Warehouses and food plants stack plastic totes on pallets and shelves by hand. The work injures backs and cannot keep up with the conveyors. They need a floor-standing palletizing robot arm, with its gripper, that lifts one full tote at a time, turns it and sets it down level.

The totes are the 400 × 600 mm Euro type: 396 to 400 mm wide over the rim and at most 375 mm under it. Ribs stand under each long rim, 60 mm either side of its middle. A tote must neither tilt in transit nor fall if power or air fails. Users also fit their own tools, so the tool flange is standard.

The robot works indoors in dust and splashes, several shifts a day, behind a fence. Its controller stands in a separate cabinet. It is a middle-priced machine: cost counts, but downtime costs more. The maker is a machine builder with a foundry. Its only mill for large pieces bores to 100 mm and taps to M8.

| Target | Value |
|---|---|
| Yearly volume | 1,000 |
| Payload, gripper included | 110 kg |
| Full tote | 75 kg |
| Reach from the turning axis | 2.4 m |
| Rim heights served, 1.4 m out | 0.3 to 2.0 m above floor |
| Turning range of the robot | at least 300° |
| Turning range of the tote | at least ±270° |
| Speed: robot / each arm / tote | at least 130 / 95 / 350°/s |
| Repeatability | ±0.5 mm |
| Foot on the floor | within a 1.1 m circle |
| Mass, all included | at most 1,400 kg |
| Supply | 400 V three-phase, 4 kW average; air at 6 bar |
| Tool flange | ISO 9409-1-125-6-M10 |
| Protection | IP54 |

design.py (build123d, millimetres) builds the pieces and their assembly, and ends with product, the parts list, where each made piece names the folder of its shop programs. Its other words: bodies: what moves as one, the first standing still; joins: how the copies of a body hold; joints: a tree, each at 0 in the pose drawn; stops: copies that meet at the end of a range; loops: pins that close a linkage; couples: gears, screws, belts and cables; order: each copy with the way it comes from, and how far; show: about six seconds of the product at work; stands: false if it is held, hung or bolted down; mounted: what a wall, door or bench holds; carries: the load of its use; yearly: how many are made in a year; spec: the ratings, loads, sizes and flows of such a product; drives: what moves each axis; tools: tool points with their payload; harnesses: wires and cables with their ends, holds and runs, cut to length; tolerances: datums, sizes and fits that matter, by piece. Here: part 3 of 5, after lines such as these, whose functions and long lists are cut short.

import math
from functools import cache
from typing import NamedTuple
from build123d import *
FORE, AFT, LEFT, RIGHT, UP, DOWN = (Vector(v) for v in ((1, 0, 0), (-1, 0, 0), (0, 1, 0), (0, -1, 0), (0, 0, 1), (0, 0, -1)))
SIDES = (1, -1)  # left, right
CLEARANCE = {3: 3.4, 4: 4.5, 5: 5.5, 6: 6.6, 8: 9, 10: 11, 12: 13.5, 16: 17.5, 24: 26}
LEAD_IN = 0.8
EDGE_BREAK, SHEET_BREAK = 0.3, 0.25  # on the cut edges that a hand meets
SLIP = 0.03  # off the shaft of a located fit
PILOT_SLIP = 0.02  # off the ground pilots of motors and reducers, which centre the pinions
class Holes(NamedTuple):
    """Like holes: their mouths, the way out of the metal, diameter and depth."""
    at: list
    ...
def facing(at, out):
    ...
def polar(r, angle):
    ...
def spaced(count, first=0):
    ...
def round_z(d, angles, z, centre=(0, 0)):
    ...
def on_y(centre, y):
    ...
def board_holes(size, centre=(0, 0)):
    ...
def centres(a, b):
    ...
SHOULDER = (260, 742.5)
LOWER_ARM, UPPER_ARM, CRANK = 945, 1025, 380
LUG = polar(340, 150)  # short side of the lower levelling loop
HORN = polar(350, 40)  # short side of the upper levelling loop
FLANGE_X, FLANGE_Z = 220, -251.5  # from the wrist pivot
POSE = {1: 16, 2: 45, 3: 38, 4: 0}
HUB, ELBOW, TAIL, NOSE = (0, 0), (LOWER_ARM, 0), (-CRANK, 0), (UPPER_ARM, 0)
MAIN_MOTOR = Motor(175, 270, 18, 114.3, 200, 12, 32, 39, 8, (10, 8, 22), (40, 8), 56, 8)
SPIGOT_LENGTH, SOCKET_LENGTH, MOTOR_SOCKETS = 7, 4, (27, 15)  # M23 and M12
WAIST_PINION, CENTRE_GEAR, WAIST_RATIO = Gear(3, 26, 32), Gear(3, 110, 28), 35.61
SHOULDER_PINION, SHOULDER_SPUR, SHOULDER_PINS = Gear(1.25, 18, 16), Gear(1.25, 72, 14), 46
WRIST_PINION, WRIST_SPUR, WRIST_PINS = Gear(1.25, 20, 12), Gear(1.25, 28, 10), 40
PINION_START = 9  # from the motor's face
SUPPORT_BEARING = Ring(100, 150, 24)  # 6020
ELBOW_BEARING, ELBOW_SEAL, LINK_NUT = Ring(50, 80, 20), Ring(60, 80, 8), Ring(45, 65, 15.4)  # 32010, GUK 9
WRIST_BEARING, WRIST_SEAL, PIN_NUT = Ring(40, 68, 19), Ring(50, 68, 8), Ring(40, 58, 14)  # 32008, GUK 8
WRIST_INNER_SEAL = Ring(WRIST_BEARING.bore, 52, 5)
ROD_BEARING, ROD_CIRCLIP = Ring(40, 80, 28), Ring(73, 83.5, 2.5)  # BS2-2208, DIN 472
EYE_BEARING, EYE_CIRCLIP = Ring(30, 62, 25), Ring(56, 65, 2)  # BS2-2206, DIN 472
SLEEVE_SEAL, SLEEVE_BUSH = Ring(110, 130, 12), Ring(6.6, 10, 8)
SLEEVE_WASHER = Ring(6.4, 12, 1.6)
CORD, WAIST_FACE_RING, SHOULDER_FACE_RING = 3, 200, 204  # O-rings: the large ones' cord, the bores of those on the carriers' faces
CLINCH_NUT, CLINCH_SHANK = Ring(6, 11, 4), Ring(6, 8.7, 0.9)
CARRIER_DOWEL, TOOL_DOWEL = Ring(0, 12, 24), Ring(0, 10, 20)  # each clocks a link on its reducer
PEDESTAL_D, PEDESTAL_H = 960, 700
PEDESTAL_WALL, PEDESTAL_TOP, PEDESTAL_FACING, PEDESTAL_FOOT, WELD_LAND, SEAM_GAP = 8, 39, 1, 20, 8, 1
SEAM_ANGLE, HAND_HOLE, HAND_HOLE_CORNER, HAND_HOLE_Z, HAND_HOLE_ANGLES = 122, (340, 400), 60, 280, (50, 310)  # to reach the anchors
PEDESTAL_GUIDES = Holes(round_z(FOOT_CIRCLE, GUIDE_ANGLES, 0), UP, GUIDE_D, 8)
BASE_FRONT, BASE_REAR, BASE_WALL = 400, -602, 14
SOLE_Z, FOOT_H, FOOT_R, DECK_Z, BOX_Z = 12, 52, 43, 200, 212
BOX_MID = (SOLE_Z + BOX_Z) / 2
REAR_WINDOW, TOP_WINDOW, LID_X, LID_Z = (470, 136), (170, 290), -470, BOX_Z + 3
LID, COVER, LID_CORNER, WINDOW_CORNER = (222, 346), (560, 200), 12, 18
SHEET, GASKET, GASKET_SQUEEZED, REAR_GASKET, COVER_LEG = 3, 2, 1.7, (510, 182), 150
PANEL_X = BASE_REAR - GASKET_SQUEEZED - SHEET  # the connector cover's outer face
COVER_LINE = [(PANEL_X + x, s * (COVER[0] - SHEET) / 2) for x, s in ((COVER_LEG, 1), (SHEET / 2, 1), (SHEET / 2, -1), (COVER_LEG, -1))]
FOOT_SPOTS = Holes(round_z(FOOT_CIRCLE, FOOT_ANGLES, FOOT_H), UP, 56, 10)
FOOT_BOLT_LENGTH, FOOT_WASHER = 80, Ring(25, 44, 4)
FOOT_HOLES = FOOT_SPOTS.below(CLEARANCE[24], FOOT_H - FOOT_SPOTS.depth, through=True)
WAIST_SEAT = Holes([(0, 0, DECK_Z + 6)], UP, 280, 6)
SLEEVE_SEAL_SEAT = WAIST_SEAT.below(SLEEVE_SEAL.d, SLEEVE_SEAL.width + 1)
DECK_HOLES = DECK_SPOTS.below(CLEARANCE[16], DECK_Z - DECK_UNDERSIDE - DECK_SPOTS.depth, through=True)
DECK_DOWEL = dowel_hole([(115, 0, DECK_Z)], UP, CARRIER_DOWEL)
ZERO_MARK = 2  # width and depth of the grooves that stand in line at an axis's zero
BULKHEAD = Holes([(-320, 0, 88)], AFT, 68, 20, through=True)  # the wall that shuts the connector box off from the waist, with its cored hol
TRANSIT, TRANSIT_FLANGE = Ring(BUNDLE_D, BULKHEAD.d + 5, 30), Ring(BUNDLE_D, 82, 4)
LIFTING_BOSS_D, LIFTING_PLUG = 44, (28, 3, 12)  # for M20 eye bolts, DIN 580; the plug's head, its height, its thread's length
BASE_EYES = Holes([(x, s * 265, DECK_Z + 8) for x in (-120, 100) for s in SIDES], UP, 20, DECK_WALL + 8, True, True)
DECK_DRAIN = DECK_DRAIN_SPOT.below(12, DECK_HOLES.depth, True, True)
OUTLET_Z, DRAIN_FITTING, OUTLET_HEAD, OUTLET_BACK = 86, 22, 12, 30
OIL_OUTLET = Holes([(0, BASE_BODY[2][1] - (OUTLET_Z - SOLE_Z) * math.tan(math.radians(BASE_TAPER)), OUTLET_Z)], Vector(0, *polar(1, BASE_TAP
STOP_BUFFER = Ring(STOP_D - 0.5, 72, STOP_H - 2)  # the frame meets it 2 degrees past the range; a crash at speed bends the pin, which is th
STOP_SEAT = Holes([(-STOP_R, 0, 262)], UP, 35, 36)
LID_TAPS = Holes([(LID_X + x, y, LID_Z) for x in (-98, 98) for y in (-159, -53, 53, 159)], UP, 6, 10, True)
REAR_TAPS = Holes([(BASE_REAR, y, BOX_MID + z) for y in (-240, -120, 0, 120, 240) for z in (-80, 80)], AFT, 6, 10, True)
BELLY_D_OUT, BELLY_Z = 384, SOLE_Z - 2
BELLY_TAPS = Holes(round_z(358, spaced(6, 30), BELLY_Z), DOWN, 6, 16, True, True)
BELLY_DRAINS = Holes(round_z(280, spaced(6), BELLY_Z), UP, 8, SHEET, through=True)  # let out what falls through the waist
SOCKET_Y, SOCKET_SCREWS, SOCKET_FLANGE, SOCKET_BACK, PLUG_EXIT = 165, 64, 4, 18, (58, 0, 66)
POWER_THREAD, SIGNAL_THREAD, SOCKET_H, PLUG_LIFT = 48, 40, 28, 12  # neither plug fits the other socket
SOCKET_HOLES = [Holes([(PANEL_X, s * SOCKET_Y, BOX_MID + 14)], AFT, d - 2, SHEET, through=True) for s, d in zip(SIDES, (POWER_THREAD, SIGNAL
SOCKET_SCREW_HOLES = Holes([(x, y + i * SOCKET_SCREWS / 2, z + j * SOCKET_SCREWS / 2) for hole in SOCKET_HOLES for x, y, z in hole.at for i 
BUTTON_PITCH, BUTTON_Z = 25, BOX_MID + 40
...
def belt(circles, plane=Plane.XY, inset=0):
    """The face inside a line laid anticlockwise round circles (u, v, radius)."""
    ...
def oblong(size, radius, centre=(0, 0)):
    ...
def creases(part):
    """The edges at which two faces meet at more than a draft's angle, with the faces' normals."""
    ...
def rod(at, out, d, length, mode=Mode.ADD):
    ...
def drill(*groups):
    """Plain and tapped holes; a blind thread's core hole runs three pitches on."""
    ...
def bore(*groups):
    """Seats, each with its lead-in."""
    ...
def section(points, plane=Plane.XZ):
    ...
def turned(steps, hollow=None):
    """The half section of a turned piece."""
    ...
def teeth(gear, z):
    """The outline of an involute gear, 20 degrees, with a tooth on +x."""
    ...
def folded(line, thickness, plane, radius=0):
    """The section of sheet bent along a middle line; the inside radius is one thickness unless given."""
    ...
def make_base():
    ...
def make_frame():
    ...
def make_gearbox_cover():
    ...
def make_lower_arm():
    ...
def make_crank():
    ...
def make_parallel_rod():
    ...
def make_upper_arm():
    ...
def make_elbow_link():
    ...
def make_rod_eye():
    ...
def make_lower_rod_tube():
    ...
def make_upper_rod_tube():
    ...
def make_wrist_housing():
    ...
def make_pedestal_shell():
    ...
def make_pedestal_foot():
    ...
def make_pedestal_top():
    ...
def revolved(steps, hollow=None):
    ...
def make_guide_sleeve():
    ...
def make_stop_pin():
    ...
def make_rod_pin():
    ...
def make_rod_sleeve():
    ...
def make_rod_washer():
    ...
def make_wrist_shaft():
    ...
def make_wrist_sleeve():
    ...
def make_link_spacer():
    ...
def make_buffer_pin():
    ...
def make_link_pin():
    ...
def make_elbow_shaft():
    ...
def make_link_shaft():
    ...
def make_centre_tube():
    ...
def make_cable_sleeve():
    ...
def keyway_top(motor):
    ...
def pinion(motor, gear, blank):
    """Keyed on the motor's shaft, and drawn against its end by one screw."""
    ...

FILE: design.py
def make_waist_pinion():
    return pinion(*PINIONS["waist"])


def make_shoulder_pinion():
    return pinion(*PINIONS["shoulder"])


def make_wrist_pinion():
    return pinion(*PINIONS["wrist"])


# ---- Sheet pieces, most of them drawn where they sit on their links

def passing(taps, lift, thickness):
    """Clearance holes over tapped ones, through a sheet whose outer face stands so far off."""
    return Holes([Vector(p) + taps.out * lift for p in taps.at], taps.out, CLEARANCE[taps.d], thickness, through=True)


def make_base_lid():
    with BuildPart() as lid:
        extrude(belt(oblong(LID, LID_CORNER, (LID_X, 0)), Plane.XY.offset(LID_Z + GASKET_SQUEEZED)), SHEET)
        chamfer(lid.edges().group_by(Axis.Z)[-1], SHEET_BREAK)
        drill(passing(LID_TAPS, GASKET_SQUEEZED + SHEET, SHEET))
    return lid.part


def make_lid_gasket():
    with BuildPart() as gasket:
        with BuildSketch(Plane.XY.offset(LID_Z)), Locations((LID_X, 0)):
            RectangleRounded(*LID, LID_CORNER)
            RectangleRounded(*TOP_WINDOW, WINDOW_CORNER, mode=Mode.SUBTRACT)
        extrude(amount=GASKET)
        drill(passing(LID_TAPS, GASKET, GASKET))
    return gasket.part


def make_connector_gasket():
    with BuildPart() as gasket:
        with BuildSketch(Plane.YZ.offset(BASE_REAR)), Locations((0, BOX_MID)):
            RectangleRounded(*REAR_GASKET, LID_CORNER)
            RectangleRounded(*REAR_WINDOW, WINDOW_CORNER, mode=Mode.SUBTRACT)
        extrude(amount=-GASKET)
        drill(passing(REAR_TAPS, GASKET, GASKET))
    return gasket.part


def make_connector_cover():
    with BuildPart() as cover:
        extrude(folded(COVER_LINE, SHEET, Plane.XY.offset(BOX_MID)), COVER[1] / 2, both=True)
        chamfer(list(creases(cover.part)), SHEET_BREAK)
        drill(passing(REAR_TAPS, GASKET_SQUEEZED + SHEET, SHEET), *SOCKET_HOLES, SOCKET_SCREW_HOLES, BUTTON_HOLES, GUARD_HOLES, AIR_INLET, SHELF_HOLES, COVER_EARTH)
    return cover.part


def make_button_guard():
    with BuildPart() as guard:
        with BuildSketch(facing((PANEL_X, 0, BUTTON_Z), AFT)):
            RectangleRounded(*GUARD, GUARD_CORNER)
        extrude(amount=GUARD_T)
        drill(GUARD_WELLS, GUARD_TAPS)
    return guard.part


def make_board_shelf():
    with BuildPart() as shelf:
        extrude(folded(SHELF_LINE, SHEET, across()), SHELF_HALF, both=True)
        drill(SHELF_NUTS, STANDOFF_TAPS, BATTERY_TAPS, EARTH_NUT)
    return shelf.part


def make_belly_cover():
    with BuildPart() as cover:
        with BuildSketch(Plane.XY.offset(BELLY_Z)):
            Circle(BELLY_D_OUT / 2)
        extrude(amount=-SHEET)
        drill(passing(BELLY_TAPS, SHEET, SHEET), BELLY_DRAINS)
    return cover.part


def make_cable_bracket():
    """A foot and an upright, whose finger carries the harness's clip."""
    with BuildPart() as bracket:
        extrude(folded(BRACKET_LINE, SHEET, Plane.YZ), BRACKET_W / 2, both=True)
        with BuildSketch(across(BRACKET_BACK)), Locations((BRACKET_W / 2, BRACKET_H)):
            Rectangle(*FINGER, align=(Align.MIN, Align.MAX))
        extrude(amount=SHEET)
        drill(BRACKET_NUTS, BRACKET_HOLES, CLIP_NUTS)
    return bracket.part


def make_elbow_shim():
    with BuildPart() as shim:
        with BuildSketch(Plane.XY.offset(FORK_OUT)):
            Circle(SHIM.d / 2)
            Circle(SHIM.bore / 2, mode=Mode.SUBTRACT)
            with PolarLocations(SHAFT_CIRCLE / 2, len(SHAFT_HOLES.at)):
                Circle(SHAFT_HOLES.d / 2, mode=Mode.SUBTRACT)
        extrude(amount=SHIM.width)
    return shim.part


def make_union_stay():
    with BuildPart() as stay:
        extrude(folded(STAY_LINE, SHEET, across()), STAY_W / 2, both=True)
        drill(passing(STAY_TAPS, SHEET, SHEET), STAY_HOLES)
    return stay.part


def make_gripper_plate():
    with BuildPart() as plate:
        with BuildSketch(Plane.XY.offset(PLATE_UNDER)):
            RectangleRounded(*PLATE, PLATE_CORNER)
        extrude(amount=PLATE_T)
        bore(PLATE_SEAT)
        drill(PLATE_HOLES, PLATE_DOWEL, PLATE_KNOCK_OUT, PLATE_PIVOT, UNION_HOLES, AIR_HOLES, SENSOR_PORTS, CYLINDER_SPOTS, CYLINDER_HOLES)
    return plate.part


def make_gripper_hood():
    with BuildPart() as hood:
        extrude(folded(HOOD_LINE, HOOD_T, across()), HOOD_HALF, both=True)
        chamfer(list(creases(hood.part)), SHEET_BREAK)
        drill(HOOD_HOLES, HOOD_EYE)
    return hood.part


def make_gripper_jaw():
    with BuildPart() as jaw:
        with BuildSketch(across(JAW_Y)), Locations((0, (JAW_TOP + JAW_BOTTOM) / 2)):
            RectangleRounded(JAW_W, JAW_TOP - JAW_BOTTOM, JAW_CORNER)
        extrude(amount=-JAW_T)
        drill(JAW_HOLES, passing(LIP_TAPS, JAW_T, JAW_T), passing(LUG_TAPS, JAW_T, JAW_T))
    return jaw.part


def make_jaw_lip():
    with BuildPart() as lip:
        with BuildSketch(Plane.XY.offset(LIP_Z)), Locations((0, JAW_Y - JAW_LIP)):
            Rectangle(JAW_W, JAW_LIP, align=(Align.CENTER, Align.MIN))
            with Locations(*((x, 0) for x in LIP_NOTCHES)):
                Rectangle(*LIP_NOTCH, align=(Align.CENTER, Align.MIN), mode=Mode.SUBTRACT)
        extrude(amount=JAW_LIP)
        drill(LIP_TAPS)
    return lip.part


def make_jaw_lug():
    with BuildPart() as lug:
        with BuildSketch(Plane.XY.offset(ROCKER_Z)), Locations((JAW_LUG_X, JAW_Y)):
            Rectangle(*JAW_LUG[:2], align=(Align.CENTER, Align.MAX))
        extrude(amount=JAW_LUG[2])
        drill(LUG_TAPS, LUG_PIN_TAP)
    return lug.part


def rocker_outline():
    return belt([(-ROCKER_R, 0, JAW_LINK_R), (0, 0, ROCKER_HUB_R), (ROCKER_R, 0, JAW_LINK_R), (0, 0, ROCKER_HUB_R)], Plane.XY.offset(ROCKER_Z))


def make_jaw_rocker():
    with BuildPart() as rocker:
        extrude(rocker_outline(), JAW_T)
        bore(ROCKER_SEAT.from_behind())
        drill(ROCKER_TAPS)
    return rocker.part


def jaw_link_outline():
    return belt([(x, y, JAW_LINK_R) for x, y, _ in JAW_LINK_SEATS.at], Plane.XY.offset(-LINK_BUSH_FLANGE.width - JAW_T))


def make_jaw_link():
    with BuildPart() as link:
        extrude(jaw_link_outline(), JAW_T)
        bore(JAW_LINK_SEATS)
    return link.part


def make_rocker_pivot():
    return revolved(ROCKER_PIVOT, ROCKER_PIVOT_BORE)


def make_jaw_pad():
    with BuildPart() as pad:
        with BuildSketch(across(JAW_Y)), Locations((0, JAW_PAD_Z)):
            RectangleRounded(*JAW_PAD, JAW_PAD_CORNER)
        extrude(amount=JAW_PAD_T)
    return pad.part


# ---- Bought units

def tube(bore_d, d, start, end, mode=Mode.ADD):
    revolve(section([(bore_d / 2, start), (d / 2, start), (d / 2, end), (bore_d / 2, end)]), Axis.Z, mode=mode)


def motor_rooms(m):
    """Diameter, from and to of a motor's rotor, brake and resolver."""
    return [(round(m.square * d), -round(m.length * a), -round(m.length * b)) for d, a, b in ((0.57, 0.6, 0.12), (0.74, 0.82, 0.67), (0.36, 0.95, 0.87))]


def seal_groove(d, cord, z):
    tube(d - 1.6 * cord, d + 1, z - 0.7 * cord, z + 0.7 * cord, Mode.SUBTRACT)


def face_groove(bore_d, z):
    tube(bore_d - 0.4 * CORD, bore_d + 2.4 * CORD, z, z + 0.8 * CORD, Mode.SUBTRACT)


def dowel_slot(at, dowel):
    """In a carrier's face; it is long toward the axis, so that the pilot centres and the dowel only clocks."""
    with BuildSketch(Plane.XY.offset(at[2])) as slot, Locations(at[:2]):
        SlotOverall(dowel.d + 2, dowel.d + SLIP, rotation=math.degrees(math.atan2(at[1], at[0])))
    extrude(slot.sketch, dowel.width / 2 + 2, mode=Mode.SUBTRACT)


def motor_sockets(m):
    return [(m.square / 2 + m.box + SOCKET_LENGTH, y, m.end_cover / 2 - m.length) for y in m.sockets]


def motor_stator(m):
    """The shaft points along +z from the flange's face."""
    screw_at = polar(m.circle / 2, 45)[0]
    with BuildPart() as stator:
        with BuildSketch():
            RectangleRounded(m.square, m.square, m.square / 8)
        extrude(amount=-m.length)
        fillet(stator.faces().sort_by(Axis.Z)[0].edges(), m.square / 16)
        with BuildSketch(Plane.XY.offset(-m.flange)), GridLocations(2 * (screw_at + m.screw), 2 * (screw_at + m.screw), 2, 2):
            RectangleRounded(3.7 * m.screw, 3.7 * m.screw, 0.8 * m.screw)
        extrude(amount=-m.length, mode=Mode.SUBTRACT)
        for seam in (m.flange + 4, m.length - m.end_cover):
            with BuildSketch(Plane.XY.offset(-seam)):
                Rectangle(m.square + 2, m.square + 2)
                Rectangle(m.square - 2, m.square - 2, mode=Mode.SUBTRACT)
            extrude(amount=-1.5, mode=Mode.SUBTRACT)
        with BuildSketch(Plane.XY.offset(-m.flange - 8)), PolarLocations(m.square / 2, 4):  # a flat rib down each side
            RectangleRounded(4, 0.4 * m.square, 1.9)
        extrude(amount=m.flange + m.end_cover + 11 - m.length)
        rod((0, 0, 0), UP, m.spigot - PILOT_SLIP, SPIGOT_LENGTH)
        seal_groove(m.spigot, 2, SPIGOT_LENGTH / 2)
        with BuildSketch(Plane.YZ.offset(m.square / 2 + m.box)), Locations((sum(m.sockets) / 2 + math.copysign(3, m.sockets[0]), m.end_cover / 2 - m.length)):
            RectangleRounded(62, m.end_cover - 10, 6)
        extrude(amount=-m.box - 4)
        for at, d in zip(motor_sockets(m), MOTOR_SOCKETS):
            rod(at, AFT, d, SOCKET_LENGTH)
        with BuildSketch(Plane.XY.offset(-m.length)), GridLocations(0.55 * m.square, 0.55 * m.square, 2, 2):  # the end cover's screws
            Circle(5)
            Circle(4.2, mode=Mode.SUBTRACT)
            RegularPolygon(2.3, 6)
        extrude(amount=3, mode=Mode.SUBTRACT)
        rooms = motor_rooms(m)
        for d, start, end in rooms:
            tube(0, d, start, end, Mode.SUBTRACT)
        tube(0, m.shaft + 0.04, rooms[-1][1] - 2, SPIGOT_LENGTH, Mode.SUBTRACT)
        drill(Holes(round_z(m.circle, spaced(4, 45), 0), UP, CLEARANCE[m.screw], m.flange))
    return stator.part


def shaft_key(m):
    with BuildPart() as key:
        with BuildSketch(Plane.YZ.offset(keyway_top(m) - 0.3)), Locations((0, PINION_START + 2 + m.key[2] / 2)):
            SlotOverall(m.key[2], m.key[0], rotation=90)
        extrude(amount=-m.key[1])
    return key.part


def shaft_tap(m):
    return Holes([(0, 0, m.shaft_length)], UP, m.shaft_screw, 19, True)


def motor_rotor(m):
    (d, start, end), _, resolver = motor_rooms(m)
    with BuildPart() as rotor:
        tube(0, m.shaft - SLIP, resolver[1], m.shaft_length)
        tube(0, d - 1, start + 0.1, end - 0.1)
        add(shaft_key(m), mode=Mode.SUBTRACT)
        drill(shaft_tap(m))
    return rotor.part


def motor_insert(m, room):
    d, start, end = motor_rooms(m)[room]
    with BuildPart() as insert:
        tube(m.shaft + 0.5, d, start, end)
    return insert.part


def main_bearings(d, start, end, mode):
    """The land between a reducer's two angular-contact main bearings."""
    play = 0.05 * (mode == Mode.SUBTRACT)
    revolve(section([(0, start), (d / 2 + play, start), (d / 2 + 6 + play, start + 6), (d / 2 + 6 + play, end - 6), (d / 2 + play, end), (0, end)]), Axis.Z, mode=mode)


WAIST_CARRIER_TAPS = DECK_HOLES.below(16, 30, True)
WRIST_CARRIER_TAPS = DISC_HOLES.below(10, 18, True)
WRIST_DRAIN = DISC_DRAIN.below(12, 12, True)
WAIST_END_Z = FRAME_FOOT_Z + WAIST_PILOT.depth - 2


def make_waist_case():
    with BuildPart() as case:
        tube(WAIST_SEAT.d + 0.1, WAIST_BODY_D - PILOT_SLIP, DECK_Z + 12, WAIST_END_Z)
        tube(WAIST_BODY_D - 2, WAIST_FLANGE_D, FRAME_FOOT_Z - WAIST_FLANGE_T, FRAME_FOOT_Z)
        main_bearings(WAIST_SEAT.d, DECK_Z + 24, WAIST_END_Z - 10, Mode.SUBTRACT)
        seal_groove(WAIST_BODY_D, CORD, FRAME_FOOT_Z + 10)
        drill(passing(WAIST_TAPS, WAIST_FLANGE_T, WAIST_FLANGE_T))
        rod((WAIST_BODY_D / 2, 0, DECK_Z + 12), UP, ZERO_MARK, 20, Mode.SUBTRACT)
    return case.part


def centre_gear_hub(mode):
    play = 0.1 * (mode == Mode.SUBTRACT)
    tube(WAIST_BORE - play, 140 + play, WAIST_END_Z - 24 - play, CENTRE_GEAR_Z, mode)
    tube(WAIST_BORE - play, 152 + play, WAIST_END_Z - 24 - play, WAIST_END_Z - 10 + play, mode)

def make_waist_carrier():
    with BuildPart() as carrier:
        tube(0, WAIST_SEAT.d - PILOT_SLIP, DECK_Z, WAIST_END_Z)
        main_bearings(WAIST_SEAT.d, DECK_Z + 24, WAIST_END_Z - 10, Mode.ADD)
        tube(0, WAIST_BORE, DECK_Z, WAIST_END_Z, Mode.SUBTRACT)
        centre_gear_hub(Mode.SUBTRACT)
        face_groove(WAIST_FACE_RING, DECK_Z)
        drill(WAIST_CARRIER_TAPS, DECK_DRAIN.below(DECK_DRAIN.d, WAIST_END_Z - DECK_Z))
        dowel_slot(DECK_DOWEL.at[0], CARRIER_DOWEL)
    return carrier.part


def make_centre_gear():
    with BuildPart() as gear:
        extrude(teeth(CENTRE_GEAR, CENTRE_GEAR_Z), CENTRE_GEAR.width, dir=UP)
        tube(0, WAIST_BORE, CENTRE_GEAR_Z, GEAR_ROOM_Z, Mode.SUBTRACT)
        tube(150, 290, CENTRE_GEAR_Z + 10, GEAR_ROOM_Z, Mode.SUBTRACT)
        drill(Holes(round_z(250, spaced(6), CENTRE_GEAR_Z), DOWN, 30, CENTRE_GEAR.width))  # the oil runs through the web
        centre_gear_hub(Mode.ADD)
    return gear.part


def make_shoulder_case():
    """z runs outward from the robot's middle plane."""
    with BuildPart() as case:
        tube(CARRIER_D + 0.1, CASE_D - PILOT_SLIP, CASE_FLANGE_Y - 18, CASE_END_Y)
        tube(CARRIER_D + 0.1, CHEEK_CORED_D - 4, HUB_FACE_Y + 4, CASE_FLANGE_Y)
        tube(CASE_D - 2, CASE_FLANGE_D, CASE_FLANGE_Y, COVER_Y)
        main_bearings(CARRIER_D, OUTPUT_Y + 16, CARRIER_END_Y - 3, Mode.SUBTRACT)
        seal_groove(CASE_D, CORD, COVER_Y + 8)
        drill(Holes(round_z(CASE_CIRCLE, CASE_ANGLES, COVER_Y), UP, CLEARANCE[12], COVER_Y - CASE_FLANGE_Y))
    return case.part


def crankshaft(z, d, mode):
    play = 0.1 * (mode == Mode.SUBTRACT)
    with BuildPart() as shaft:
        tube(0, d + play, z - 2.4 * d - play, z + 3)
        tube(0, 1.4 * d + play, z - 1.9 * d - play, z - 0.6 * d + play)
    return shaft.part


def make_shoulder_carrier():
    spots = Holes(round_z(POST_CIRCLE, POST_ANGLES, CARRIER_END_Y), UP, 25.5, CARRIER_END_Y - POST_SEAT_Y)
    seat = crankshaft(CARRIER_END_Y, 28, Mode.SUBTRACT)
    with BuildPart() as carrier:
        tube(0, CARRIER_D - PILOT_SLIP, OUTPUT_Y, CARRIER_END_Y)
        main_bearings(CARRIER_D, OUTPUT_Y + 16, CARRIER_END_Y - 3, Mode.ADD)
        tube(0, 40, CARRIER_END_Y - 20, CARRIER_END_Y, Mode.SUBTRACT)
        face_groove(SHOULDER_FACE_RING, OUTPUT_Y)
        drill(spots, spots.below(CLEARANCE[16], POST_SEAT_Y - OUTPUT_Y))
        dowel_slot((POST_CIRCLE / 2, 0, OUTPUT_Y), CARRIER_DOWEL)
        with PolarLocations(centres(SHOULDER_PINION, SHOULDER_SPUR), 3):
            add(seat, mode=Mode.SUBTRACT)
    return carrier.part


def crank_gear(gear, carrier_end, d):
    shaft = crankshaft(carrier_end, d, Mode.ADD)
    with BuildPart() as piece:
        extrude(teeth(gear, carrier_end + 2), gear.width, dir=UP)
        add(shaft)
    return piece.part


WRIST_SEAT_H, WRIST_CARRIER_H = WRIST_SEAT_Z - FLANGE_Z, WRIST_SEAT_Z + 12 - FLANGE_Z  # above the flange's face


def make_wrist_case():
    with BuildPart() as case:
        tube(WRIST_CARRIER_D + 0.1, WRIST_CASE_D - PILOT_SLIP, DISC_T + 3, WRIST_SEAT_H + WRIST_PILOT.depth - 1)
        tube(WRIST_CASE_D - 2, WRIST_FLANGE_D, WRIST_SEAT_H - WRIST_FLANGE_T, WRIST_SEAT_H)
        main_bearings(WRIST_CARRIER_D, DISC_T + 9, WRIST_CARRIER_H - 3, Mode.SUBTRACT)
        seal_groove(WRIST_CASE_D, 2, WRIST_SEAT_H + 8)
        drill(Holes([(x - FLANGE_X, y, WRIST_SEAT_H) for x, y, _ in WRIST_TAPS.at], UP, CLEARANCE[6], WRIST_FLANGE_T))
    return case.part


def make_wrist_carrier():
    seat = crankshaft(WRIST_CARRIER_H, 10, Mode.SUBTRACT)
    with BuildPart() as carrier:
        tube(0, WRIST_CARRIER_D - SLIP, DISC_T - DISC_PILOT.depth, WRIST_CARRIER_H)
        main_bearings(WRIST_CARRIER_D, DISC_T + 9, WRIST_CARRIER_H - 3, Mode.ADD)
        tube(0, 24, WRIST_CARRIER_H - 14, WRIST_CARRIER_H, Mode.SUBTRACT)
        drill(WRIST_CARRIER_TAPS, WRIST_DRAIN, DISC_DRAIN.below(OIL_WAY_D, WRIST_CARRIER_H))
        dowel_slot(DISC_CARRIER_DOWEL.at[0], TOOL_DOWEL)
        with PolarLocations(centres(WRIST_PINION, WRIST_SPUR), 3):
            add(seat, mode=Mode.SUBTRACT)
    return carrier.part


def bearing_ring(size, outer, tapered=False):
    """One ring, on z = 0; the rolling bodies are drawn with the inner ring"""
    wall, w = (size.d - size.bore) / 2, size.width
    low, high = (size.bore / 2 + wall * f + 0.04 * outer for f in (0.4, 0.8))
    if tapered:  # the inner ring's broad face and the outer ring's narrow one lie on z = 0
        race = [(high, 0), (low + 0.25 * wall, w - 1), (low + 0.25 * wall * outer, w)]
    else:
        race = [(low, 0), (low, 0.15 * w), (high, 0.35 * w), (high, 0.65 * w), (low, 0.85 * w), (low, w)]
    seat = (size.d if outer else size.bore) / 2
    with BuildPart() as ring:
        revolve(section([(seat, w), (seat, 0), *race]), Axis.Z)
    return ring.part


def lip_seal(size):
    r, big, w = size.bore / 2, size.d / 2, size.width
    with BuildPart() as seal:
        revolve(section([(r + 1, 0), (big, 0), (big, w), (big - 2, w), (big - 2, 2), (r + 3, 2), (r + 3, w - 1), (r, w - 1), (r, w - 3)]), Axis.Z)
    return seal.part


def make_link_cap():
    with BuildPart() as cap:
        tube(0, LINK_CAP.d, 0, LINK_CAP.width)
        tube(0, LINK_CAP.d - 5, 2, LINK_CAP.width, Mode.SUBTRACT)
    return cap.part


def make_gripper_dowel():
    """A diamond pin: its lands lie across the radius, so that the spigot centres the plate and the pin only clocks it."""
    along, across = (size / 2 for size in DIAMOND)
    with BuildPart() as pin:
        tube(0, TOOL_DOWEL.d, 0, TOOL_DOWEL.width / 2)
        with BuildSketch():
            Circle((TOOL_DOWEL.d - PILOT_SLIP) / 2)
            Polygon((along, 0), (0, across), (-along, 0), (0, -across), align=None, mode=Mode.INTERSECT)
        extrude(amount=-TOOL_DOWEL.width / 2)
        chamfer(pin.edges().group_by(Axis.Z)[0] + pin.edges().group_by(Axis.Z)[-1], LEAD_IN)
    return pin.part


def circlip(size):
    with BuildPart() as clip:
        tube(size.bore, size.d, 0, size.width)
        rod((size.d / 2 - 2, 0, 0), UP, 12, size.width, Mode.SUBTRACT)
    return clip.part


def lock_nut(size):
    with BuildPart() as nut:
        revolve(section([(size.bore / 2, 0), (size.d / 2 - 2, 0), (size.d / 2, 1), (size.d / 2, size.width), (size.bore / 2, size.width)]), Axis.Z)
        with PolarLocations(size.d / 2, 4):
            Box(5, 6, 2 * size.width, mode=Mode.SUBTRACT)
    return nut.part


def o_ring(seat, cord):
    with BuildPart() as ring:
        Torus(seat / 2 - 0.3 * cord, cord / 2)
    return ring.part


def face_ring(bore_d):
    with BuildPart() as ring:
        Torus((bore_d + CORD) / 2, CORD / 2)
    return ring.part


def flanged(flange, shank):
    """A clinch nut or grommet, with z = 0 under its flange."""
    with BuildPart() as piece:
        tube(flange.bore, flange.d, 0, flange.width)
        tube(shank.bore, shank.d, -shank.width, 0)
    return piece.part


def make_mouth_seal():
    with BuildPart() as seal:
        add(flanged(MOUTH_FLANGE, MOUTH_SEAL))
        rod(Vector(SWIVEL_AT) + DOWN * MOUTH_Z, UP, SWIVEL.d - 1, SWIVEL.width, Mode.SUBTRACT)
    return seal.part


@cache
def cable_clip(d):
    """z = 0 under its tab, on the screw's axis; the bundle runs along x."""
    with BuildPart() as clip:
        with BuildSketch(), Locations((0, -CLIP_TAB[0] / 2)):
            Rectangle(CLIP_TAB[0], (CLIP_TAB[0] + d) / 2 + CLIP_REACH, align=(Align.CENTER, Align.MIN))
        extrude(amount=CLIP_TAB[1])
        with BuildSketch(Plane.YZ), Locations((d / 2 + CLIP_REACH, d / 2 + CLIP_WALL)):
            Circle(d / 2 + CLIP_WALL - 0.1)
            Circle(d / 2, mode=Mode.SUBTRACT)
        extrude(amount=CLIP_W / 2, both=True)
        rod((0, 0, 0), UP, CLEARANCE[6], CLIP_TAB[1], Mode.SUBTRACT)
    return clip.part


def make_lifting_plug():
    head, high, length = LIFTING_PLUG
    with BuildPart() as plug:
        tube(0, BASE_EYES.d, -length, 0)
        tube(0, head, 0, high)
        hexagon(8, high, -8, Mode.SUBTRACT)
    return plug.part


def make_shoulder_screw():
    shoulder, length = SHOULDER_SCREW
    with BuildPart() as screw:
        tube(0, ROCKER_TAPS.d, -length, 0)
        tube(0, LINK_BUSH.bore - SLIP, 0, shoulder)
        tube(0, 16, shoulder, shoulder + 7)
        hexagon(5, shoulder + 7, -4, Mode.SUBTRACT)
    return screw.part


def hexagon_nut(size):
    with BuildPart() as nut:
        hexagon(size.d, 0, size.width)
        rod((0, 0, 0), UP, size.bore, size.width, Mode.SUBTRACT)
    return nut.part


def make_socket_nut():
    with BuildPart() as nut:
        hexagon(7, 0, 3.2)
        tube(0, 6.2, 0, 5)
        tube(0, 4, 0, 5, Mode.SUBTRACT)
    return nut.part


@cache
def cap_screw(d, length):
    head, key = {3: (5.5, 2.5), 4: (7, 3), 5: (8.5, 4), 6: (10, 5), 8: (13, 6), 10: (16, 8), 12: (18, 10), 16: (24, 14)}[d]
    with BuildPart() as screw:
        revolve(section([(0, -length), (d / 2, -length), (d / 2, 0), (head / 2, 0), (head / 2, 0.9 * d), (head / 2 - 0.1 * d, d), (0, d)]), Axis.Z)
        hexagon(key, d, -0.6 * d, Mode.SUBTRACT)
    return screw.part


def hexagon(flats, z, length, mode=Mode.ADD):
    extrude(section([polar(flats / math.sqrt(3), a) for a in spaced(6)], Plane.XY.offset(z)), length, dir=UP, mode=mode)


def make_foot_bolt():
    with BuildPart() as bolt:
        tube(0, 24, -FOOT_BOLT_LENGTH, 0)
        hexagon(36, 0, 15)
    return bolt.part


def plain(bore_d, d, length):
    with BuildPart() as piece:
        tube(bore_d, d, 0, length)
    return piece.part


def make_oil_plug():
    with BuildPart() as plug:
        tube(0, 12, -10, 0)
        tube(0, 17, 0, 5)
        hexagon(6, 5, -6, Mode.SUBTRACT)
    return plug.part


def make_lock_screw():
    with BuildPart() as screw:
        tube(0, LOCK_TAP.d, -LOCK_SCREW_LENGTH, 0)
        hexagon(5, 0, -6, Mode.SUBTRACT)
    return screw.part


def make_standoff():
    with BuildPart() as standoff:
        hexagon(5.5, 0, STANDOFF_H)
        tube(0, 3, -5, 0)
        tube(0, 3, STANDOFF_H - 7, STANDOFF_H, Mode.SUBTRACT)
    return standoff.part


def buffer_roll(size):
    with BuildPart() as buffer:
        tube(0, size.d, 0, size.width)
        fillet(buffer.edges().sort_by(Axis.Z)[-1], 5)
        tube(0, size.bore, 0, size.width, Mode.SUBTRACT)
    return buffer.part


def make_elbow_buffer():
    with BuildPart() as buffer:
        with BuildSketch():
            RectangleRounded(*ELBOW_BUFFER[:2], 8)
        extrude(amount=ELBOW_BUFFER[2])
        fillet(buffer.faces().sort_by(Axis.Z)[-1].edges(), 3)
        drill(ELBOW_BUFFER_SPOTS, ELBOW_BUFFER_HOLES)
    return buffer.part


def make_drain_fitting():
    with BuildPart() as fitting:
        hexagon(17, 0, 8)
        tube(0, 16, 0, DRAIN_FITTING)
        tube(0, DECK_DRAIN.d, -10, 0)
        tube(0, OIL_WAY_D, -10, DRAIN_FITTING, Mode.SUBTRACT)
    return fitting.part


def make_oil_outlet():
    with BuildPart() as fitting:
        hexagon(22, 0, OUTLET_HEAD)
        tube(0, OIL_OUTLET.d, -OIL_OUTLET.depth, 0)
        tube(0, 13, -OUTLET_BACK, 0)
        tube(0, OIL_WAY_D, -OUTLET_BACK, 0, Mode.SUBTRACT)
        tube(0, DECK_DRAIN.d, 0, OUTLET_HEAD, Mode.SUBTRACT)
    return fitting.part


def panel_socket(thread_d):
    """z = 0 on the cover's outer face."""
    with BuildPart() as socket:
        with BuildSketch():
            RectangleRounded(SOCKET_SCREWS + 12, SOCKET_SCREWS + 12, 6)
            with GridLocations(SOCKET_SCREWS, SOCKET_SCREWS, 2, 2):
                Circle(CLEARANCE[4] / 2, mode=Mode.SUBTRACT)
        extrude(amount=SOCKET_FLANGE)
        tube(0, thread_d - 3, -SOCKET_BACK, 0)
        tube(0, thread_d, 0, SOCKET_H)
    return socket.part


def floor_plug(thread_d):
    """An angled plug with its coupling nut; the cable leaves along +x."""
    with BuildPart() as plug:
        revolve(turned((PLUG_LIFT, (thread_d + 24, 40), (58, PLUG_EXIT[2] + 26))), Axis.Z)
        fillet(plug.edges().sort_by(Axis.Z)[-1], 0.5)
        with Locations((0, 0, PLUG_EXIT[2])):
            Sphere(34)
        rod(PLUG_EXIT, AFT, 36, PLUG_EXIT[0])
        rod(Vector(PLUG_EXIT) + AFT * 8, AFT, 44, 18)
        tube(0, thread_d, 0, SOCKET_H, Mode.SUBTRACT)
    return plug.part


def make_air_inlet():
    with BuildPart() as fitting:
        hexagon(22, 0, 6)
        tube(0, INLET_THREAD, -INLET_BACK, 16)
        tube(0, 5, -INLET_BACK, 16, Mode.SUBTRACT)
    return fitting.part


def make_brake_button():
    with BuildPart() as button:
        tube(0, BUTTON_NUT.bore, -SHEET, 3)
        tube(0, 4, 3, 8)
        for sides, end in (((9.5, 9.5), BUTTON_BACK), ((6, 0.6), BUTTON_LUGS)):
            with BuildSketch(Plane.XY.offset(-SHEET)):
                Rectangle(*sides)
            extrude(amount=SHEET - end)
    return button.part


def make_battery():
    with BuildPart() as pack:
        with BuildSketch():
            RectangleRounded(*BATTERY[:2], 5)
        extrude(amount=BATTERY[2])
        with BuildSketch():
            SlotCenterToCenter(BATTERY_LUGS, 12, rotation=90)
            with GridLocations(0, BATTERY_LUGS, 1, 2):
                Circle(CLEARANCE[BATTERY_TAPS.d] / 2, mode=Mode.SUBTRACT)
        extrude(amount=SOCKET_FLANGE)
    return pack.part


def bare_board(size):
    with BuildPart() as board:
        with BuildSketch():
            Rectangle(*size)
            with Locations(*board_holes(size)):
                Circle(1.6, mode=Mode.SUBTRACT)
        extrude(amount=BOARD_T)
    return board.part


def make_measuring_board():
    return bare_board(MEASURING_BOARD)


def make_brake_board():
    return bare_board(BRAKE_BOARD)


UNION_ROTOR_TAPS = Holes(UNION_HOLES.at, DOWN, 6, 13, True)
UNION_STATOR_TAPS = [Holes([(UNION_PAD, p[1], UNION_MID) for p in STAY_HOLES.at], FORE, 6, 11, True), VALVE_HOLES.below(5, 10, True)]
CYLINDER_TAPS = [Holes([(x, y, PLATE_UNDER) for x, y in CYLINDER_SCREWS], UP, 8, 17, True), Holes([(x, y, HOOD_Z + HOOD_T) for x, y, _ in HOOD_HOLES.at[:2]], DOWN, 6, 12, True),
                 LOCK_VALVE_HOLES.below(5, 10, True), JAW_SWITCH_HOLE.below(3, 6, True), TOTE_SENSOR_HOLES.below(3, 6, True)]
YOKE_TAPS = JAW_HOLES.below(8, YOKE[1], True, True)


def make_union_rotor():
    with BuildPart() as rotor:
        tube(UNION.bore, UNION_SPLIT_D, PLATE_TOP, PLATE_TOP + UNION.width)
        tube(UNION.bore, UNION_SPLIT_D + 10, UNION_MID - 6, UNION_MID + 6)
        for p in AIR_HOLES.at + SENSOR_PORTS.at:
            rod(p, DOWN, 12, PLATE_T + 2)
        drill(UNION_ROTOR_TAPS)
    return rotor.part


def make_union_stator():
    with BuildPart() as stator:
        with BuildSketch(Plane.XY.offset(UNION_MID)):
            Circle(UNION.d / 2)
            with PolarLocations(UNION_PAD - 10, 2, -90, 180):
                Rectangle(20, 56)
            Circle(UNION_SPLIT_D / 2 + 0.05, mode=Mode.SUBTRACT)
        extrude(amount=UNION.width / 2 - 2, both=True)
        tube(0, UNION_SPLIT_D + 10.1, UNION_MID - 6.1, UNION_MID + 6.1, Mode.SUBTRACT)
        rod(SLIP_RING_SOCKET * (UNION.d / 2 + 10) + UP * UNION_MID, -SLIP_RING_SOCKET, MOTOR_SOCKETS[1], 12)
        drill(*UNION_STATOR_TAPS)
    return stator.part


def make_gripper_valve():
    with BuildPart() as valve:
        with BuildSketch(across(-UNION_PAD)), Locations((0, UNION_MID)):
            RectangleRounded(VALVE[0], VALVE[2], 4)
        extrude(amount=VALVE[1])
        for port in VALVE_PORTS:
            rod(port, LEFT, 14, 13)
        rod((-VALVE[0] / 2, -UNION_PAD - VALVE[1] / 2, UNION_MID), AFT, 22, 26)  # pressure switch
        drill(VALVE_HOLES)
    return valve.part


def cylinder_rods(mode):
    play = 0.1 * (mode == Mode.SUBTRACT)
    for x in (-55, 0, 55):
        rod((x, CYLINDER_Y + 10, CYLINDER_Z), LEFT, 20 + play, CYLINDER[1] + YOKE[0] - 10, mode)
    rod((0, CYLINDER_Y + 10, CYLINDER_Z), LEFT, PISTON_D - 0.1 + play, 20 + STROKE * (mode == Mode.SUBTRACT), mode)


def make_cylinder_body():
    with BuildPart() as body:
        with BuildSketch(across(CYLINDER_Y)), Locations((0, CYLINDER_Z)):
            RectangleRounded(CYLINDER[0], CYLINDER[2], 4)
        extrude(amount=-CYLINDER[1])
        cylinder_rods(Mode.SUBTRACT)
        drill(*CYLINDER_TAPS)
    return body.part


def make_lock_valve():
    with BuildPart() as valve:
        with BuildSketch(Plane.YZ.offset(CYLINDER[0] / 2)), Locations((LOCK_VALVE_Y, CYLINDER_Z)):
            RectangleRounded(*LOCK_VALVE[1:], 2)
        extrude(amount=LOCK_VALVE[0])
        for port in LOCK_VALVE_PORTS:
            rod(port, LEFT, 12, 13)
        drill(LOCK_VALVE_HOLES)
    return valve.part


def make_jaw_switch():
    with BuildPart() as switch:
        with BuildSketch(Plane.YZ.offset(-CYLINDER[0] / 2)), Locations((JAW_SWITCH_Y, JAW_SWITCH_Z)):
            RectangleRounded(*JAW_SWITCH[1:], 1)
        extrude(amount=-JAW_SWITCH[0])
        drill(JAW_SWITCH_HOLE)
    return switch.part


def make_tote_sensor():
    with BuildPart() as sensor:
        with BuildSketch(across(CYLINDER_Y)), Locations((TOTE_SENSOR_X, TOTE_SENSOR_Z)):
            RectangleRounded(*TOTE_SENSOR[::2], 1)
        extrude(amount=TOTE_SENSOR[1])
        drill(TOTE_SENSOR_HOLES)
    return sensor.part


def make_cylinder_yoke():
    with BuildPart() as yoke:
        with BuildSketch(across(JAW_Y)), Locations((0, CYLINDER_Z)):
            RectangleRounded(CYLINDER[0] - 2, CYLINDER[2] - 4, 4)
        extrude(amount=YOKE[1])
        cylinder_rods(Mode.ADD)
        drill(YOKE_TAPS)
    return yoke.part


# ---- Where the links stand

def outward(at, s=1):
    """A place on a pivot, with z toward the left (1) or right (-1)."""
    return facing(at, LEFT * s).location


def swung(angle):
    return Rot(0, angle, 0)


def meshing(pinion_gear, spur):
    """The three crank gears round a pinion that has a tooth on +x."""
    return [Rot(0, 0, a) * Pos(centres(pinion_gear, spur), 0, 0) * Rot(0, 0, 180 + (180 + a * pinion_gear.teeth) / spur.teeth) for a in spaced(3)]


def fitted(link, holes, piece, lift=0):
    return [link * place * piece for place in holes.places(lift)]


def sunk(link, spots, piece):
    return fitted(link, spots, piece, -spots.depth)


FLIP = Rot(180, 0, 0)
BASE_AT = Pos(0, 0, PEDESTAL_H) * Rot(0, 0, 90)
FRAME_AT = BASE_AT * Rot(0, 0, POSE[1])
SHOULDER_AT = FRAME_AT * Pos(on_y(SHOULDER, 0))
LOWER_AT = SHOULDER_AT * swung(POSE[2] - 90)
CRANK_AT = SHOULDER_AT * swung(POSE[3])
ROD_AT = CRANK_AT * Pos(on_y(TAIL, 0)) * swung(POSE[2] - 90 - POSE[3])
ELBOW_AT = LOWER_AT * Pos(on_y(ELBOW, 0)) * swung(90 - POSE[2])
UPPER_AT = ELBOW_AT * swung(POSE[3])
LINK_AT = ELBOW_AT * Pos(0, LINK_Y, 0)
WRIST_AT = UPPER_AT * Pos(on_y(NOSE, 0)) * swung(-POSE[3])
FLANGE_AT = WRIST_AT * Pos(FLANGE_X, 0, FLANGE_Z)
TOOL_AT = FLANGE_AT * Rot(0, 0, POSE[4])
TUBES_AT = [SHOULDER_AT * Pos(on_y(LUG, LOWER_ROD_Y)) * swung(POSE[2] - 90), ELBOW_AT * Pos(on_y(HORN, UPPER_ROD_Y)) * swung(POSE[3])]
EYES_AT = [at * end for at, length in zip(TUBES_AT, (LOWER_ARM, UPPER_ARM)) for end in (Location(), Pos(length, 0, 0) * swung(180))]
PINS_AT = [link * seat.places()[0] for link, seat in zip((FRAME_AT, LINK_AT, LINK_AT, WRIST_AT), PIN_SEATS.values())]
CLEVISES_AT = [link * outward(on_y(TAIL, 0)) for link in (CRANK_AT, UPPER_AT)]
ROD_PINS_AT = [CLEVISES_AT[0], CLEVISES_AT[1] * FLIP]
CASES_AT = [SHOULDER_AT * outward((0, 0, 0), s) for s in SIDES]
CARRIERS_AT = [link * outward((0, 0, 0), s) for link, s in zip((LOWER_AT, CRANK_AT), SIDES)]
COVERS_AT = [at * Pos(0, 0, COVER_Y) for at in CASES_AT]
MOTORS_AT = [FRAME_AT * Pos(*WAIST_MOTOR_AT, FRAME_PAD_Z) * FLIP, *(SHOULDER_AT * Plane((0, s * MOTOR_Y, 0), DOWN, RIGHT * s).location for s in SIDES)]
ROTORS_AT = [MOTORS_AT[0] * Rot(0, 0, 180 - WAIST_MOTOR_ANGLE), *(at * Pos(0, 0, MOTOR_Y) * FLIP for at in CARRIERS_AT)]
WRIST_ROTOR_AT = TOOL_AT * Pos(0, 0, WRIST_MOTOR_Z - FLANGE_Z) * FLIP
WRIST_MOTOR_AT = WRIST_AT * Plane((*AXIS_4, WRIST_MOTOR_Z), LEFT, DOWN).location
SPURS_AT = [at * place for at in CARRIERS_AT for place in meshing(SHOULDER_PINION, SHOULDER_SPUR)]
WRIST_SPURS_AT = [TOOL_AT * place for place in meshing(WRIST_PINION, WRIST_SPUR)]
SHAFTS_AT = [LOWER_AT * outward(on_y(ELBOW, 0), s) for s in SIDES]
ELBOW_BEARINGS_AT = [*(at * Pos(0, 0, ELBOW_BEARING_Y) * FLIP for at in SHAFTS_AT), SHAFTS_AT[1] * Pos(0, 0, LINK_BEARING_Y[0]), SHAFTS_AT[1] * Pos(0, 0, LINK_BEARING_Y[1]) * FLIP]
ELBOW_SEALS_AT = [*(UPPER_AT * ELBOW_SEATS[s].places()[0] * FLIP for s in SIDES), LINK_AT * LINK_SEATS[1].places()[0] * FLIP]
BRACKETS_AT = [FRAME_AT * Pos(FRAME_BRACKET_AT),
               *(LOWER_AT * outward((x, y - ARM_WALL, z), -1) for x, y, z in LOWER_BRACKETS),
               *(UPPER_AT * Plane((x, y + UPPER_WALL, z), AFT, LEFT).location for x, y, z in UPPER_BRACKETS),
               WRIST_AT * Pos(WRIST_BRACKET_AT) * Rot(0, 0, 180)]
NUTTED = (2, 3, 4, 5)  # the brackets that are screwed from behind, into clinch nuts
CLIPS_AT = [at * outward((CLIP_X, BRACKET_BACK - SHEET, z), -1) for at, (_, z) in zip(BRACKETS_AT, CLIPS)]
JAWS_AT = [TOOL_AT * Rot(0, 0, a) for a in spaced(2)]
JAW_LINKS_AT = [at * Pos(-ROCKER_R, 0, ROCKER_Z) * Rot(0, 0, JAW_LINK_ANGLE) for at in JAWS_AT]
LINK_ENDS_AT = [at * Pos(x, 0, 0) * FLIP for at in JAW_LINKS_AT for x in (0, JAW_LINK)]
PLUGS_AT = [BASE_AT * hole.places()[0] * Rot(0, 0, a) for hole, a in zip(SOCKET_HOLES, PLUG_TURNS)]

if __name__ == "__main__":
    link_pin, rod_eye, cover, bracket = make_link_pin(), make_rod_eye(), make_gearbox_cover(), make_cable_bracket()
    main_stator, main_rotor, shoulder_pinion, oil_plug = motor_stator(MAIN_MOTOR), motor_rotor(MAIN_MOTOR), make_shoulder_pinion(), make_oil_plug()
    shoulder_spur, wrist_spur = crank_gear(SHOULDER_SPUR, CARRIER_END_Y, 28), crank_gear(WRIST_SPUR, WRIST_CARRIER_H, 10)
    clinch_nut = flanged(CLINCH_NUT, CLINCH_SHANK)
    assembly = Compound(children=[
        Location() * make_pedestal_foot(),  # Pedestal foot-1
        Pos(0, 0, PEDESTAL_FOOT) * Rot(0, 0, SEAM_ANGLE) * make_pedestal_shell(),  # Pedestal shell-1
        BASE_AT * make_pedestal_top(),  # Pedestal top-1
        *sunk(BASE_AT, PEDESTAL_GUIDES, make_guide_sleeve()),  # Guide sleeve
        *sunk(BASE_AT, FOOT_SPOTS, plain(*FOOT_WASHER)),  # Foot washer
        *fitted(BASE_AT, FOOT_HOLES, make_foot_bolt(), FOOT_WASHER.width),  # Foot bolt

        BASE_AT * make_base(),  # Base-1
        BASE_AT * STOP_SEAT.places()[0] * make_stop_pin(),  # Stop pin-1
        *fitted(BASE_AT, STOP_SEAT, cap_screw(10, 90), STOP_PIN_BORE[1][1]),  # Stop pin screw
        *fitted(BASE_AT, STOP_SEAT, buffer_roll(STOP_BUFFER)),  # Stop buffer
        *fitted(BASE_AT, BULKHEAD, flanged(TRANSIT_FLANGE, TRANSIT)),  # Transit seal
        *fitted(BASE_AT, DECK_DRAIN, make_drain_fitting()),  # Drain fitting
        *fitted(BASE_AT, OIL_OUTLET, make_oil_outlet()),  # Oil outlet
        BASE_AT * make_belly_cover(),  # Belly cover-1

        *fitted(BASE_AT, BELLY_TAPS, cap_screw(6, 12), SHEET),  # Belly screw
        BASE_AT * make_lid_gasket(),  # Lid gasket-1
        BASE_AT * make_base_lid(),  # Base lid-1
        *fitted(BASE_AT, LID_TAPS, cap_screw(6, 12), GASKET_SQUEEZED + SHEET),  # Lid screw
        BASE_AT * make_connector_gasket(),  # Connector gasket-1
        BASE_AT * make_connector_cover(),  # Connector cover-1
        *fitted(BASE_AT, REAR_TAPS, cap_screw(6, 12), GASKET_SQUEEZED + SHEET),  # Connector cover screw
        *fitted(BASE_AT, SOCKET_HOLES[0], panel_socket(POWER_THREAD)),  # Panel socket
        *fitted(BASE_AT, SOCKET_HOLES[1], panel_socket(SIGNAL_THREAD)),  # Signal socket
        *fitted(BASE_AT, SOCKET_SCREW_HOLES, cap_screw(4, 14), SOCKET_FLANGE),  # Socket screw
        *fitted(BASE_AT, SOCKET_SCREW_HOLES.from_behind(), make_socket_nut()),  # Socket nut
        PLUGS_AT[0] * floor_plug(POWER_THREAD),  # Floor plug-1
        PLUGS_AT[1] * floor_plug(SIGNAL_THREAD),  # Signal plug-1
        *fitted(BASE_AT, AIR_INLET, make_air_inlet()),  # Air inlet
        BASE_AT * AIR_INLET.places(-SHEET)[0] * FLIP * hexagon_nut(INLET_NUT),  # Air inlet nut-1
        *fitted(BASE_AT, BUTTON_HOLES, make_brake_button()),  # Brake button
        *fitted(BASE_AT, BUTTON_HOLES, hexagon_nut(BUTTON_NUT)),  # Button nut
        BASE_AT * make_button_guard(),  # Button guard-1
        *fitted(BASE_AT, GUARD_TAPS, cap_screw(4, 12), SHEET),  # Guard screw
        BASE_AT * make_board_shelf(),  # Board shelf-1
        *fitted(BASE_AT, SHELF_HOLES, cap_screw(6, 12)),  # Shelf screw
        *[nut for holes in (SHELF_NUTS, EARTH_NUT) for nut in fitted(BASE_AT, holes, clinch_nut)],  # Shelf nut
        *fitted(BASE_AT, EARTH_POINTS, cap_screw(6, 12), EARTH_LUG),  # Earth screw
        *sunk(BASE_AT, EARTH_BOSS, plain(*EARTH_WASHER)),  # Earth washer
        *fitted(BASE_AT, COVER_EARTH, plain(*EARTH_WASHER)),  # Earth washer
        *fitted(BASE_AT, COVER_EARTH.from_behind(), cap_screw(6, 20)),  # Earth stud
        *[nut for lift in (0, EARTH_STUD_NUT.width + EARTH_LUG) for nut in fitted(BASE_AT, COVER_EARTH, hexagon_nut(EARTH_STUD_NUT), EARTH_WASHER.width + lift)],  # Earth nut
        *[plug for at, eyes in ((BASE_AT, BASE_EYES), (FRAME_AT, CHEEK_EYES), (FRAME_AT, DECK_EYE)) for plug in fitted(at, eyes, make_lifting_plug())],  # Blanking plug
        *fitted(BASE_AT, STANDOFF_TAPS, make_standoff()),  # Standoff
        BASE_AT * Pos(*MEASURING_AT, SHELF_Z + STANDOFF_H) * make_measuring_board(),  # Measuring board-1
        BASE_AT * Pos(*BRAKE_AT, SHELF_Z + STANDOFF_H) * make_brake_board(),  # Brake board-1
        *fitted(BASE_AT, STANDOFF_TAPS, cap_screw(3, 6), STANDOFF_H + BOARD_T),  # Board screw
        BASE_AT * Pos(*BATTERY_AT, SHELF_Z) * make_battery(),  # Backup battery-1
        *fitted(BASE_AT, BATTERY_TAPS, cap_screw(3, 8), SOCKET_FLANGE),  # Battery screw

        BASE_AT * make_waist_carrier(),  # Waist reducer carrier-1
        FRAME_AT * make_waist_case(),  # Waist reducer case-1
        FRAME_AT * Rot(0, 0, WAIST_MOTOR_ANGLE + 180 / CENTRE_GEAR.teeth) * make_centre_gear(),  # Waist centre gear-1
        FRAME_AT * Pos(0, 0, FRAME_FOOT_Z + 10) * o_ring(WAIST_BODY_D, CORD),  # Waist O-ring-1
        BASE_AT * Pos(0, 0, DECK_Z + 0.3 * CORD) * face_ring(WAIST_FACE_RING),  # Deck O-ring-1
        *fitted(BASE_AT, DECK_HOLES, cap_screw(16, 60)),  # Waist carrier screw
        *[pin for at, hole in ((BASE_AT, DECK_DOWEL), (LOWER_AT, ARM_DOWEL), (CRANK_AT, CRANK_DOWEL)) for pin in sunk(at, hole, plain(*CARRIER_DOWEL))],  # Carrier dowel
        *fitted(FRAME_AT, WAIST_TAPS, cap_screw(12, 45), WAIST_FLANGE_T),  # Waist case screw
        FRAME_AT * make_frame(),  # Frame-1
        FRAME_AT * Pos(0, 0, FRAME_PAD_Z) * make_centre_tube(),  # Centre tube-1
        FRAME_AT * Pos(0, 0, FRAME_PAD_Z + TUBE_FLANGE_T) * make_cable_sleeve(),  # Cable sleeve-1
        FRAME_AT * Pos(0, 0, FRAME_PAD_Z + SLEEVE_RING_Z) * o_ring(SLEEVE_SEAT.d, CORD),  # Sleeve O-ring-1
        *fitted(FRAME_AT, SLEEVE_TAPS, plain(*SLEEVE_BUSH), TUBE_FLANGE_T),  # Sleeve bush
        *fitted(FRAME_AT, SLEEVE_TAPS, plain(*SLEEVE_WASHER), TUBE_FLANGE_T + SLEEVE_BUSH.width),  # Sleeve washer
        *fitted(FRAME_AT, SLEEVE_TAPS, cap_screw(6, 25), TUBE_FLANGE_T + SLEEVE_BUSH.width + SLEEVE_WASHER.width),  # Sleeve screw
        *sunk(BASE_AT, SLEEVE_SEAL_SEAT, lip_seal(SLEEVE_SEAL)),  # Sleeve seal
        FRAME_AT * Pos(0, 0, MOUTH_Z) * make_mouth_seal(),  # Mouth seal-1
        FRAME_AT * Pos(SWIVEL_AT) * plain(*SWIVEL),  # Hose swivel-1
        *fitted(FRAME_AT, FRAME_PLUGS, oil_plug),  # Oil plug
        *[FRAME_AT * CABLE_HOLES[s].places()[0] * flanged(GROMMET_FLANGE, GROMMET) for s in SIDES],  # Cheek grommet

        *[at * main_stator for at in MOTORS_AT],  # Main motor stator
        *[at * main_rotor for at in ROTORS_AT],  # Main motor rotor
        *[at * motor_insert(MAIN_MOTOR, 1) for at in MOTORS_AT],  # Main motor brake
        *[at * motor_insert(MAIN_MOTOR, 2) for at in MOTORS_AT],  # Main motor resolver
        *[at * Pos(0, 0, SPIGOT_LENGTH / 2) * o_ring(MAIN_MOTOR.spigot, 2) for at in MOTORS_AT],  # Main motor O-ring
        *[at * Pos(p) * FLIP * cap_screw(12, 35) for at in MOTORS_AT for p in round_z(MAIN_MOTOR.circle, spaced(4, 45), -MAIN_MOTOR.flange)],  # Main motor screw
        *[at * shaft_key(MAIN_MOTOR) for at in ROTORS_AT],  # Main key
        ROTORS_AT[0] * make_waist_pinion(),  # Waist pinion-1
        ROTORS_AT[0] * Pos(0, 0, PINIONS["waist"][2][-1][1]) * cap_screw(8, 50),  # Waist pinion screw-1
        *[at * shoulder_pinion for at in ROTORS_AT[1:]],  # Shoulder pinion
        *[at * Pos(0, 0, PINIONS["shoulder"][2][-1][1]) * cap_screw(8, 60) for at in ROTORS_AT[1:]],  # Shoulder pinion screw

        *[at * make_shoulder_case() for at in CASES_AT],  # Shoulder reducer case
        *[at * make_shoulder_carrier() for at in CARRIERS_AT],  # Shoulder reducer carrier
        *[at * shoulder_spur for at in SPURS_AT],  # Shoulder crank gear
        *[at * Pos(0, 0, 8) * o_ring(CASE_D, CORD) for at in COVERS_AT],  # Shoulder O-ring
        *[at * Pos(0, 0, OUTPUT_Y + 0.3 * CORD) * face_ring(SHOULDER_FACE_RING) for at in CARRIERS_AT],  # Hub O-ring
        *[at * Pos(p) * cap_screw(16, 90) for at in CARRIERS_AT for p in round_z(POST_CIRCLE, POST_ANGLES, POST_SEAT_Y)],  # Shoulder carrier screw
        *[at * cover for at in COVERS_AT],  # Gearbox cover
        *[screw for at in COVERS_AT for screw in fitted(at, COVER_HOLES, cap_screw(12, 80))],  # Gearbox cover screw
        *[plug for at in COVERS_AT for plug in fitted(at, COVER_PLUGS, oil_plug)],  # Oil plug
        *[FRAME_AT * at * FLIP * buffer_roll(BUFFER) for s in SIDES for at in BUFFER_HOLES[s].places(-BUFFER_HOLES[s].depth)],  # Arm buffer
        *[pin for s in SIDES for pin in fitted(FRAME_AT, BUFFER_HOLES[s], make_buffer_pin())],  # Buffer pin

        LOWER_AT * make_lower_arm(),  # Lower arm-1
        *fitted(LOWER_AT, BACK_PADS, make_elbow_buffer()),  # Elbow buffer
        *fitted(LOWER_AT, BACK_TAPS, cap_screw(8, 20), ELBOW_BUFFER_HOLES.depth),  # Buffer screw
        CRANK_AT * make_crank(),  # Crank-1
        LOWER_AT * outward((0, SUPPORT_Y, 0)) * bearing_ring(SUPPORT_BEARING, True),  # Support bearing outer-1
        CRANK_AT * outward((0, SUPPORT_Y, 0)) * bearing_ring(SUPPORT_BEARING, False),  # Support bearing inner-1
        ROD_AT * make_parallel_rod(),  # Parallel rod-1
        *[at * Pos(0, 0, -ROD_BEARING.width / 2) * bearing_ring(ROD_BEARING, True) for at in CLEVISES_AT],  # Rod bearing outer
        *[at * Pos(0, 0, -ROD_BEARING.width / 2) * bearing_ring(ROD_BEARING, False) for at in CLEVISES_AT],  # Rod bearing inner
        *[at * Pos(0, 0, ROD_BEARING.width / 2) * circlip(ROD_CIRCLIP) for at in CLEVISES_AT],  # Rod circlip
        *[at * side * Pos(0, 0, -CLEVIS_IN) * make_rod_washer() for at in CLEVISES_AT for side in (Location(), FLIP)],  # Rod washer
        *[at * make_rod_pin() for at in ROD_PINS_AT],  # Rod pin
        *[at * FLIP * Pos(0, 0, ROD_BEARING.width / 2) * make_rod_sleeve() for at in ROD_PINS_AT],  # Rod sleeve
        *[at * FLIP * Pos(0, 0, CLEVIS_OUT + NUT_PLAY) * lock_nut(PIN_NUT) for at in ROD_PINS_AT],  # Pin nut

        UPPER_AT * make_upper_arm(),  # Upper arm-1
        *[at * make_elbow_shim() for at in SHAFTS_AT],  # Elbow shim
        SHAFTS_AT[0] * make_elbow_shaft(),  # Elbow shaft-1
        SHAFTS_AT[1] * make_link_shaft(),  # Link shaft-1
        *[screw for at in SHAFTS_AT for screw in fitted(at, SHAFT_HOLES, cap_screw(8, 20))],  # Elbow shaft screw
        *[at * bearing_ring(ELBOW_BEARING, True, True) for at in ELBOW_BEARINGS_AT],  # Elbow bearing outer
        *[at * bearing_ring(ELBOW_BEARING, False, True) for at in ELBOW_BEARINGS_AT],  # Elbow bearing inner
        *[at * lip_seal(ELBOW_SEAL) for at in ELBOW_SEALS_AT],  # Elbow seal
        LINK_AT * make_elbow_link(),  # Elbow link-1
        SHAFTS_AT[1] * Pos(0, 0, LINK_BEARING_Y[1]) * lock_nut(LINK_NUT),  # Link nut-1
        LINK_AT * LINK_SEATS[-1].places()[0] * FLIP * make_link_cap(),  # Link cap-1
        TUBES_AT[0] * make_lower_rod_tube(),  # Lower rod tube-1
        TUBES_AT[1] * make_upper_rod_tube(),  # Upper rod tube-1
        *[at * rod_eye for at in EYES_AT],  # Rod eye
        *[at * outward((0, -EYE_BEARING.width / 2, 0)) * bearing_ring(EYE_BEARING, True) for at in EYES_AT],  # Eye bearing outer
        *[at * outward((0, -EYE_BEARING.width / 2, 0)) * bearing_ring(EYE_BEARING, False) for at in EYES_AT],  # Eye bearing inner
        *[at * outward((0, EYE_BEARING.width / 2, 0)) * circlip(EYE_CIRCLIP) for at in EYES_AT],  # Eye circlip
        *[at * link_pin for at in PINS_AT],  # Link pin
        *[at * make_link_spacer() for at in PINS_AT],  # Link spacer
        *[at * Pos(0, 0, EYE_WASHER_Z) * plain(*EYE_WASHER) for at in PINS_AT],  # Eye washer

        WRIST_AT * make_wrist_housing(),  # Wrist housing-1
        WRIST_AT * outward((0, 0, 0), -1) * make_wrist_shaft(),  # Wrist shaft-1
        WRIST_AT * outward((0, WRIST_BEARING_Y, 0)) * make_wrist_sleeve(),  # Wrist sleeve-1
        WRIST_AT * outward((0, EAR_OUT, 0)) * plain(*WRIST_SHIM),  # Wrist shim-1
        WRIST_AT * outward((0, EAR_OUT + NUT_PLAY, 0)) * lock_nut(PIN_NUT),  # Pin nut
        WRIST_AT * Pos(0, -LOCK_Y, LOCK_GROOVE.bore / 2 + LOCK_SCREW_LENGTH) * make_lock_screw(),  # Shaft lock screw-1
        *[WRIST_AT * outward((0, s * WRIST_BEARING_Y, 0), -s) * bearing_ring(WRIST_BEARING, True, True) for s in SIDES],  # Wrist bearing outer
        *[WRIST_AT * outward((0, s * WRIST_BEARING_Y, 0), -s) * bearing_ring(WRIST_BEARING, False, True) for s in SIDES],  # Wrist bearing inner
        *[WRIST_AT * outward((0, s * NOSE_Y, 0), -s) * lip_seal(WRIST_SEAL) for s in SIDES],  # Wrist seal
        *[seal for s in SIDES for seal in sunk(UPPER_AT, NOSE_SEAL_SEATS[s], lip_seal(WRIST_INNER_SEAL))],  # Wrist inner seal
        *[WRIST_AT * WRIST_PLUGS[s].places()[0] * oil_plug for s in SIDES],  # Oil plug
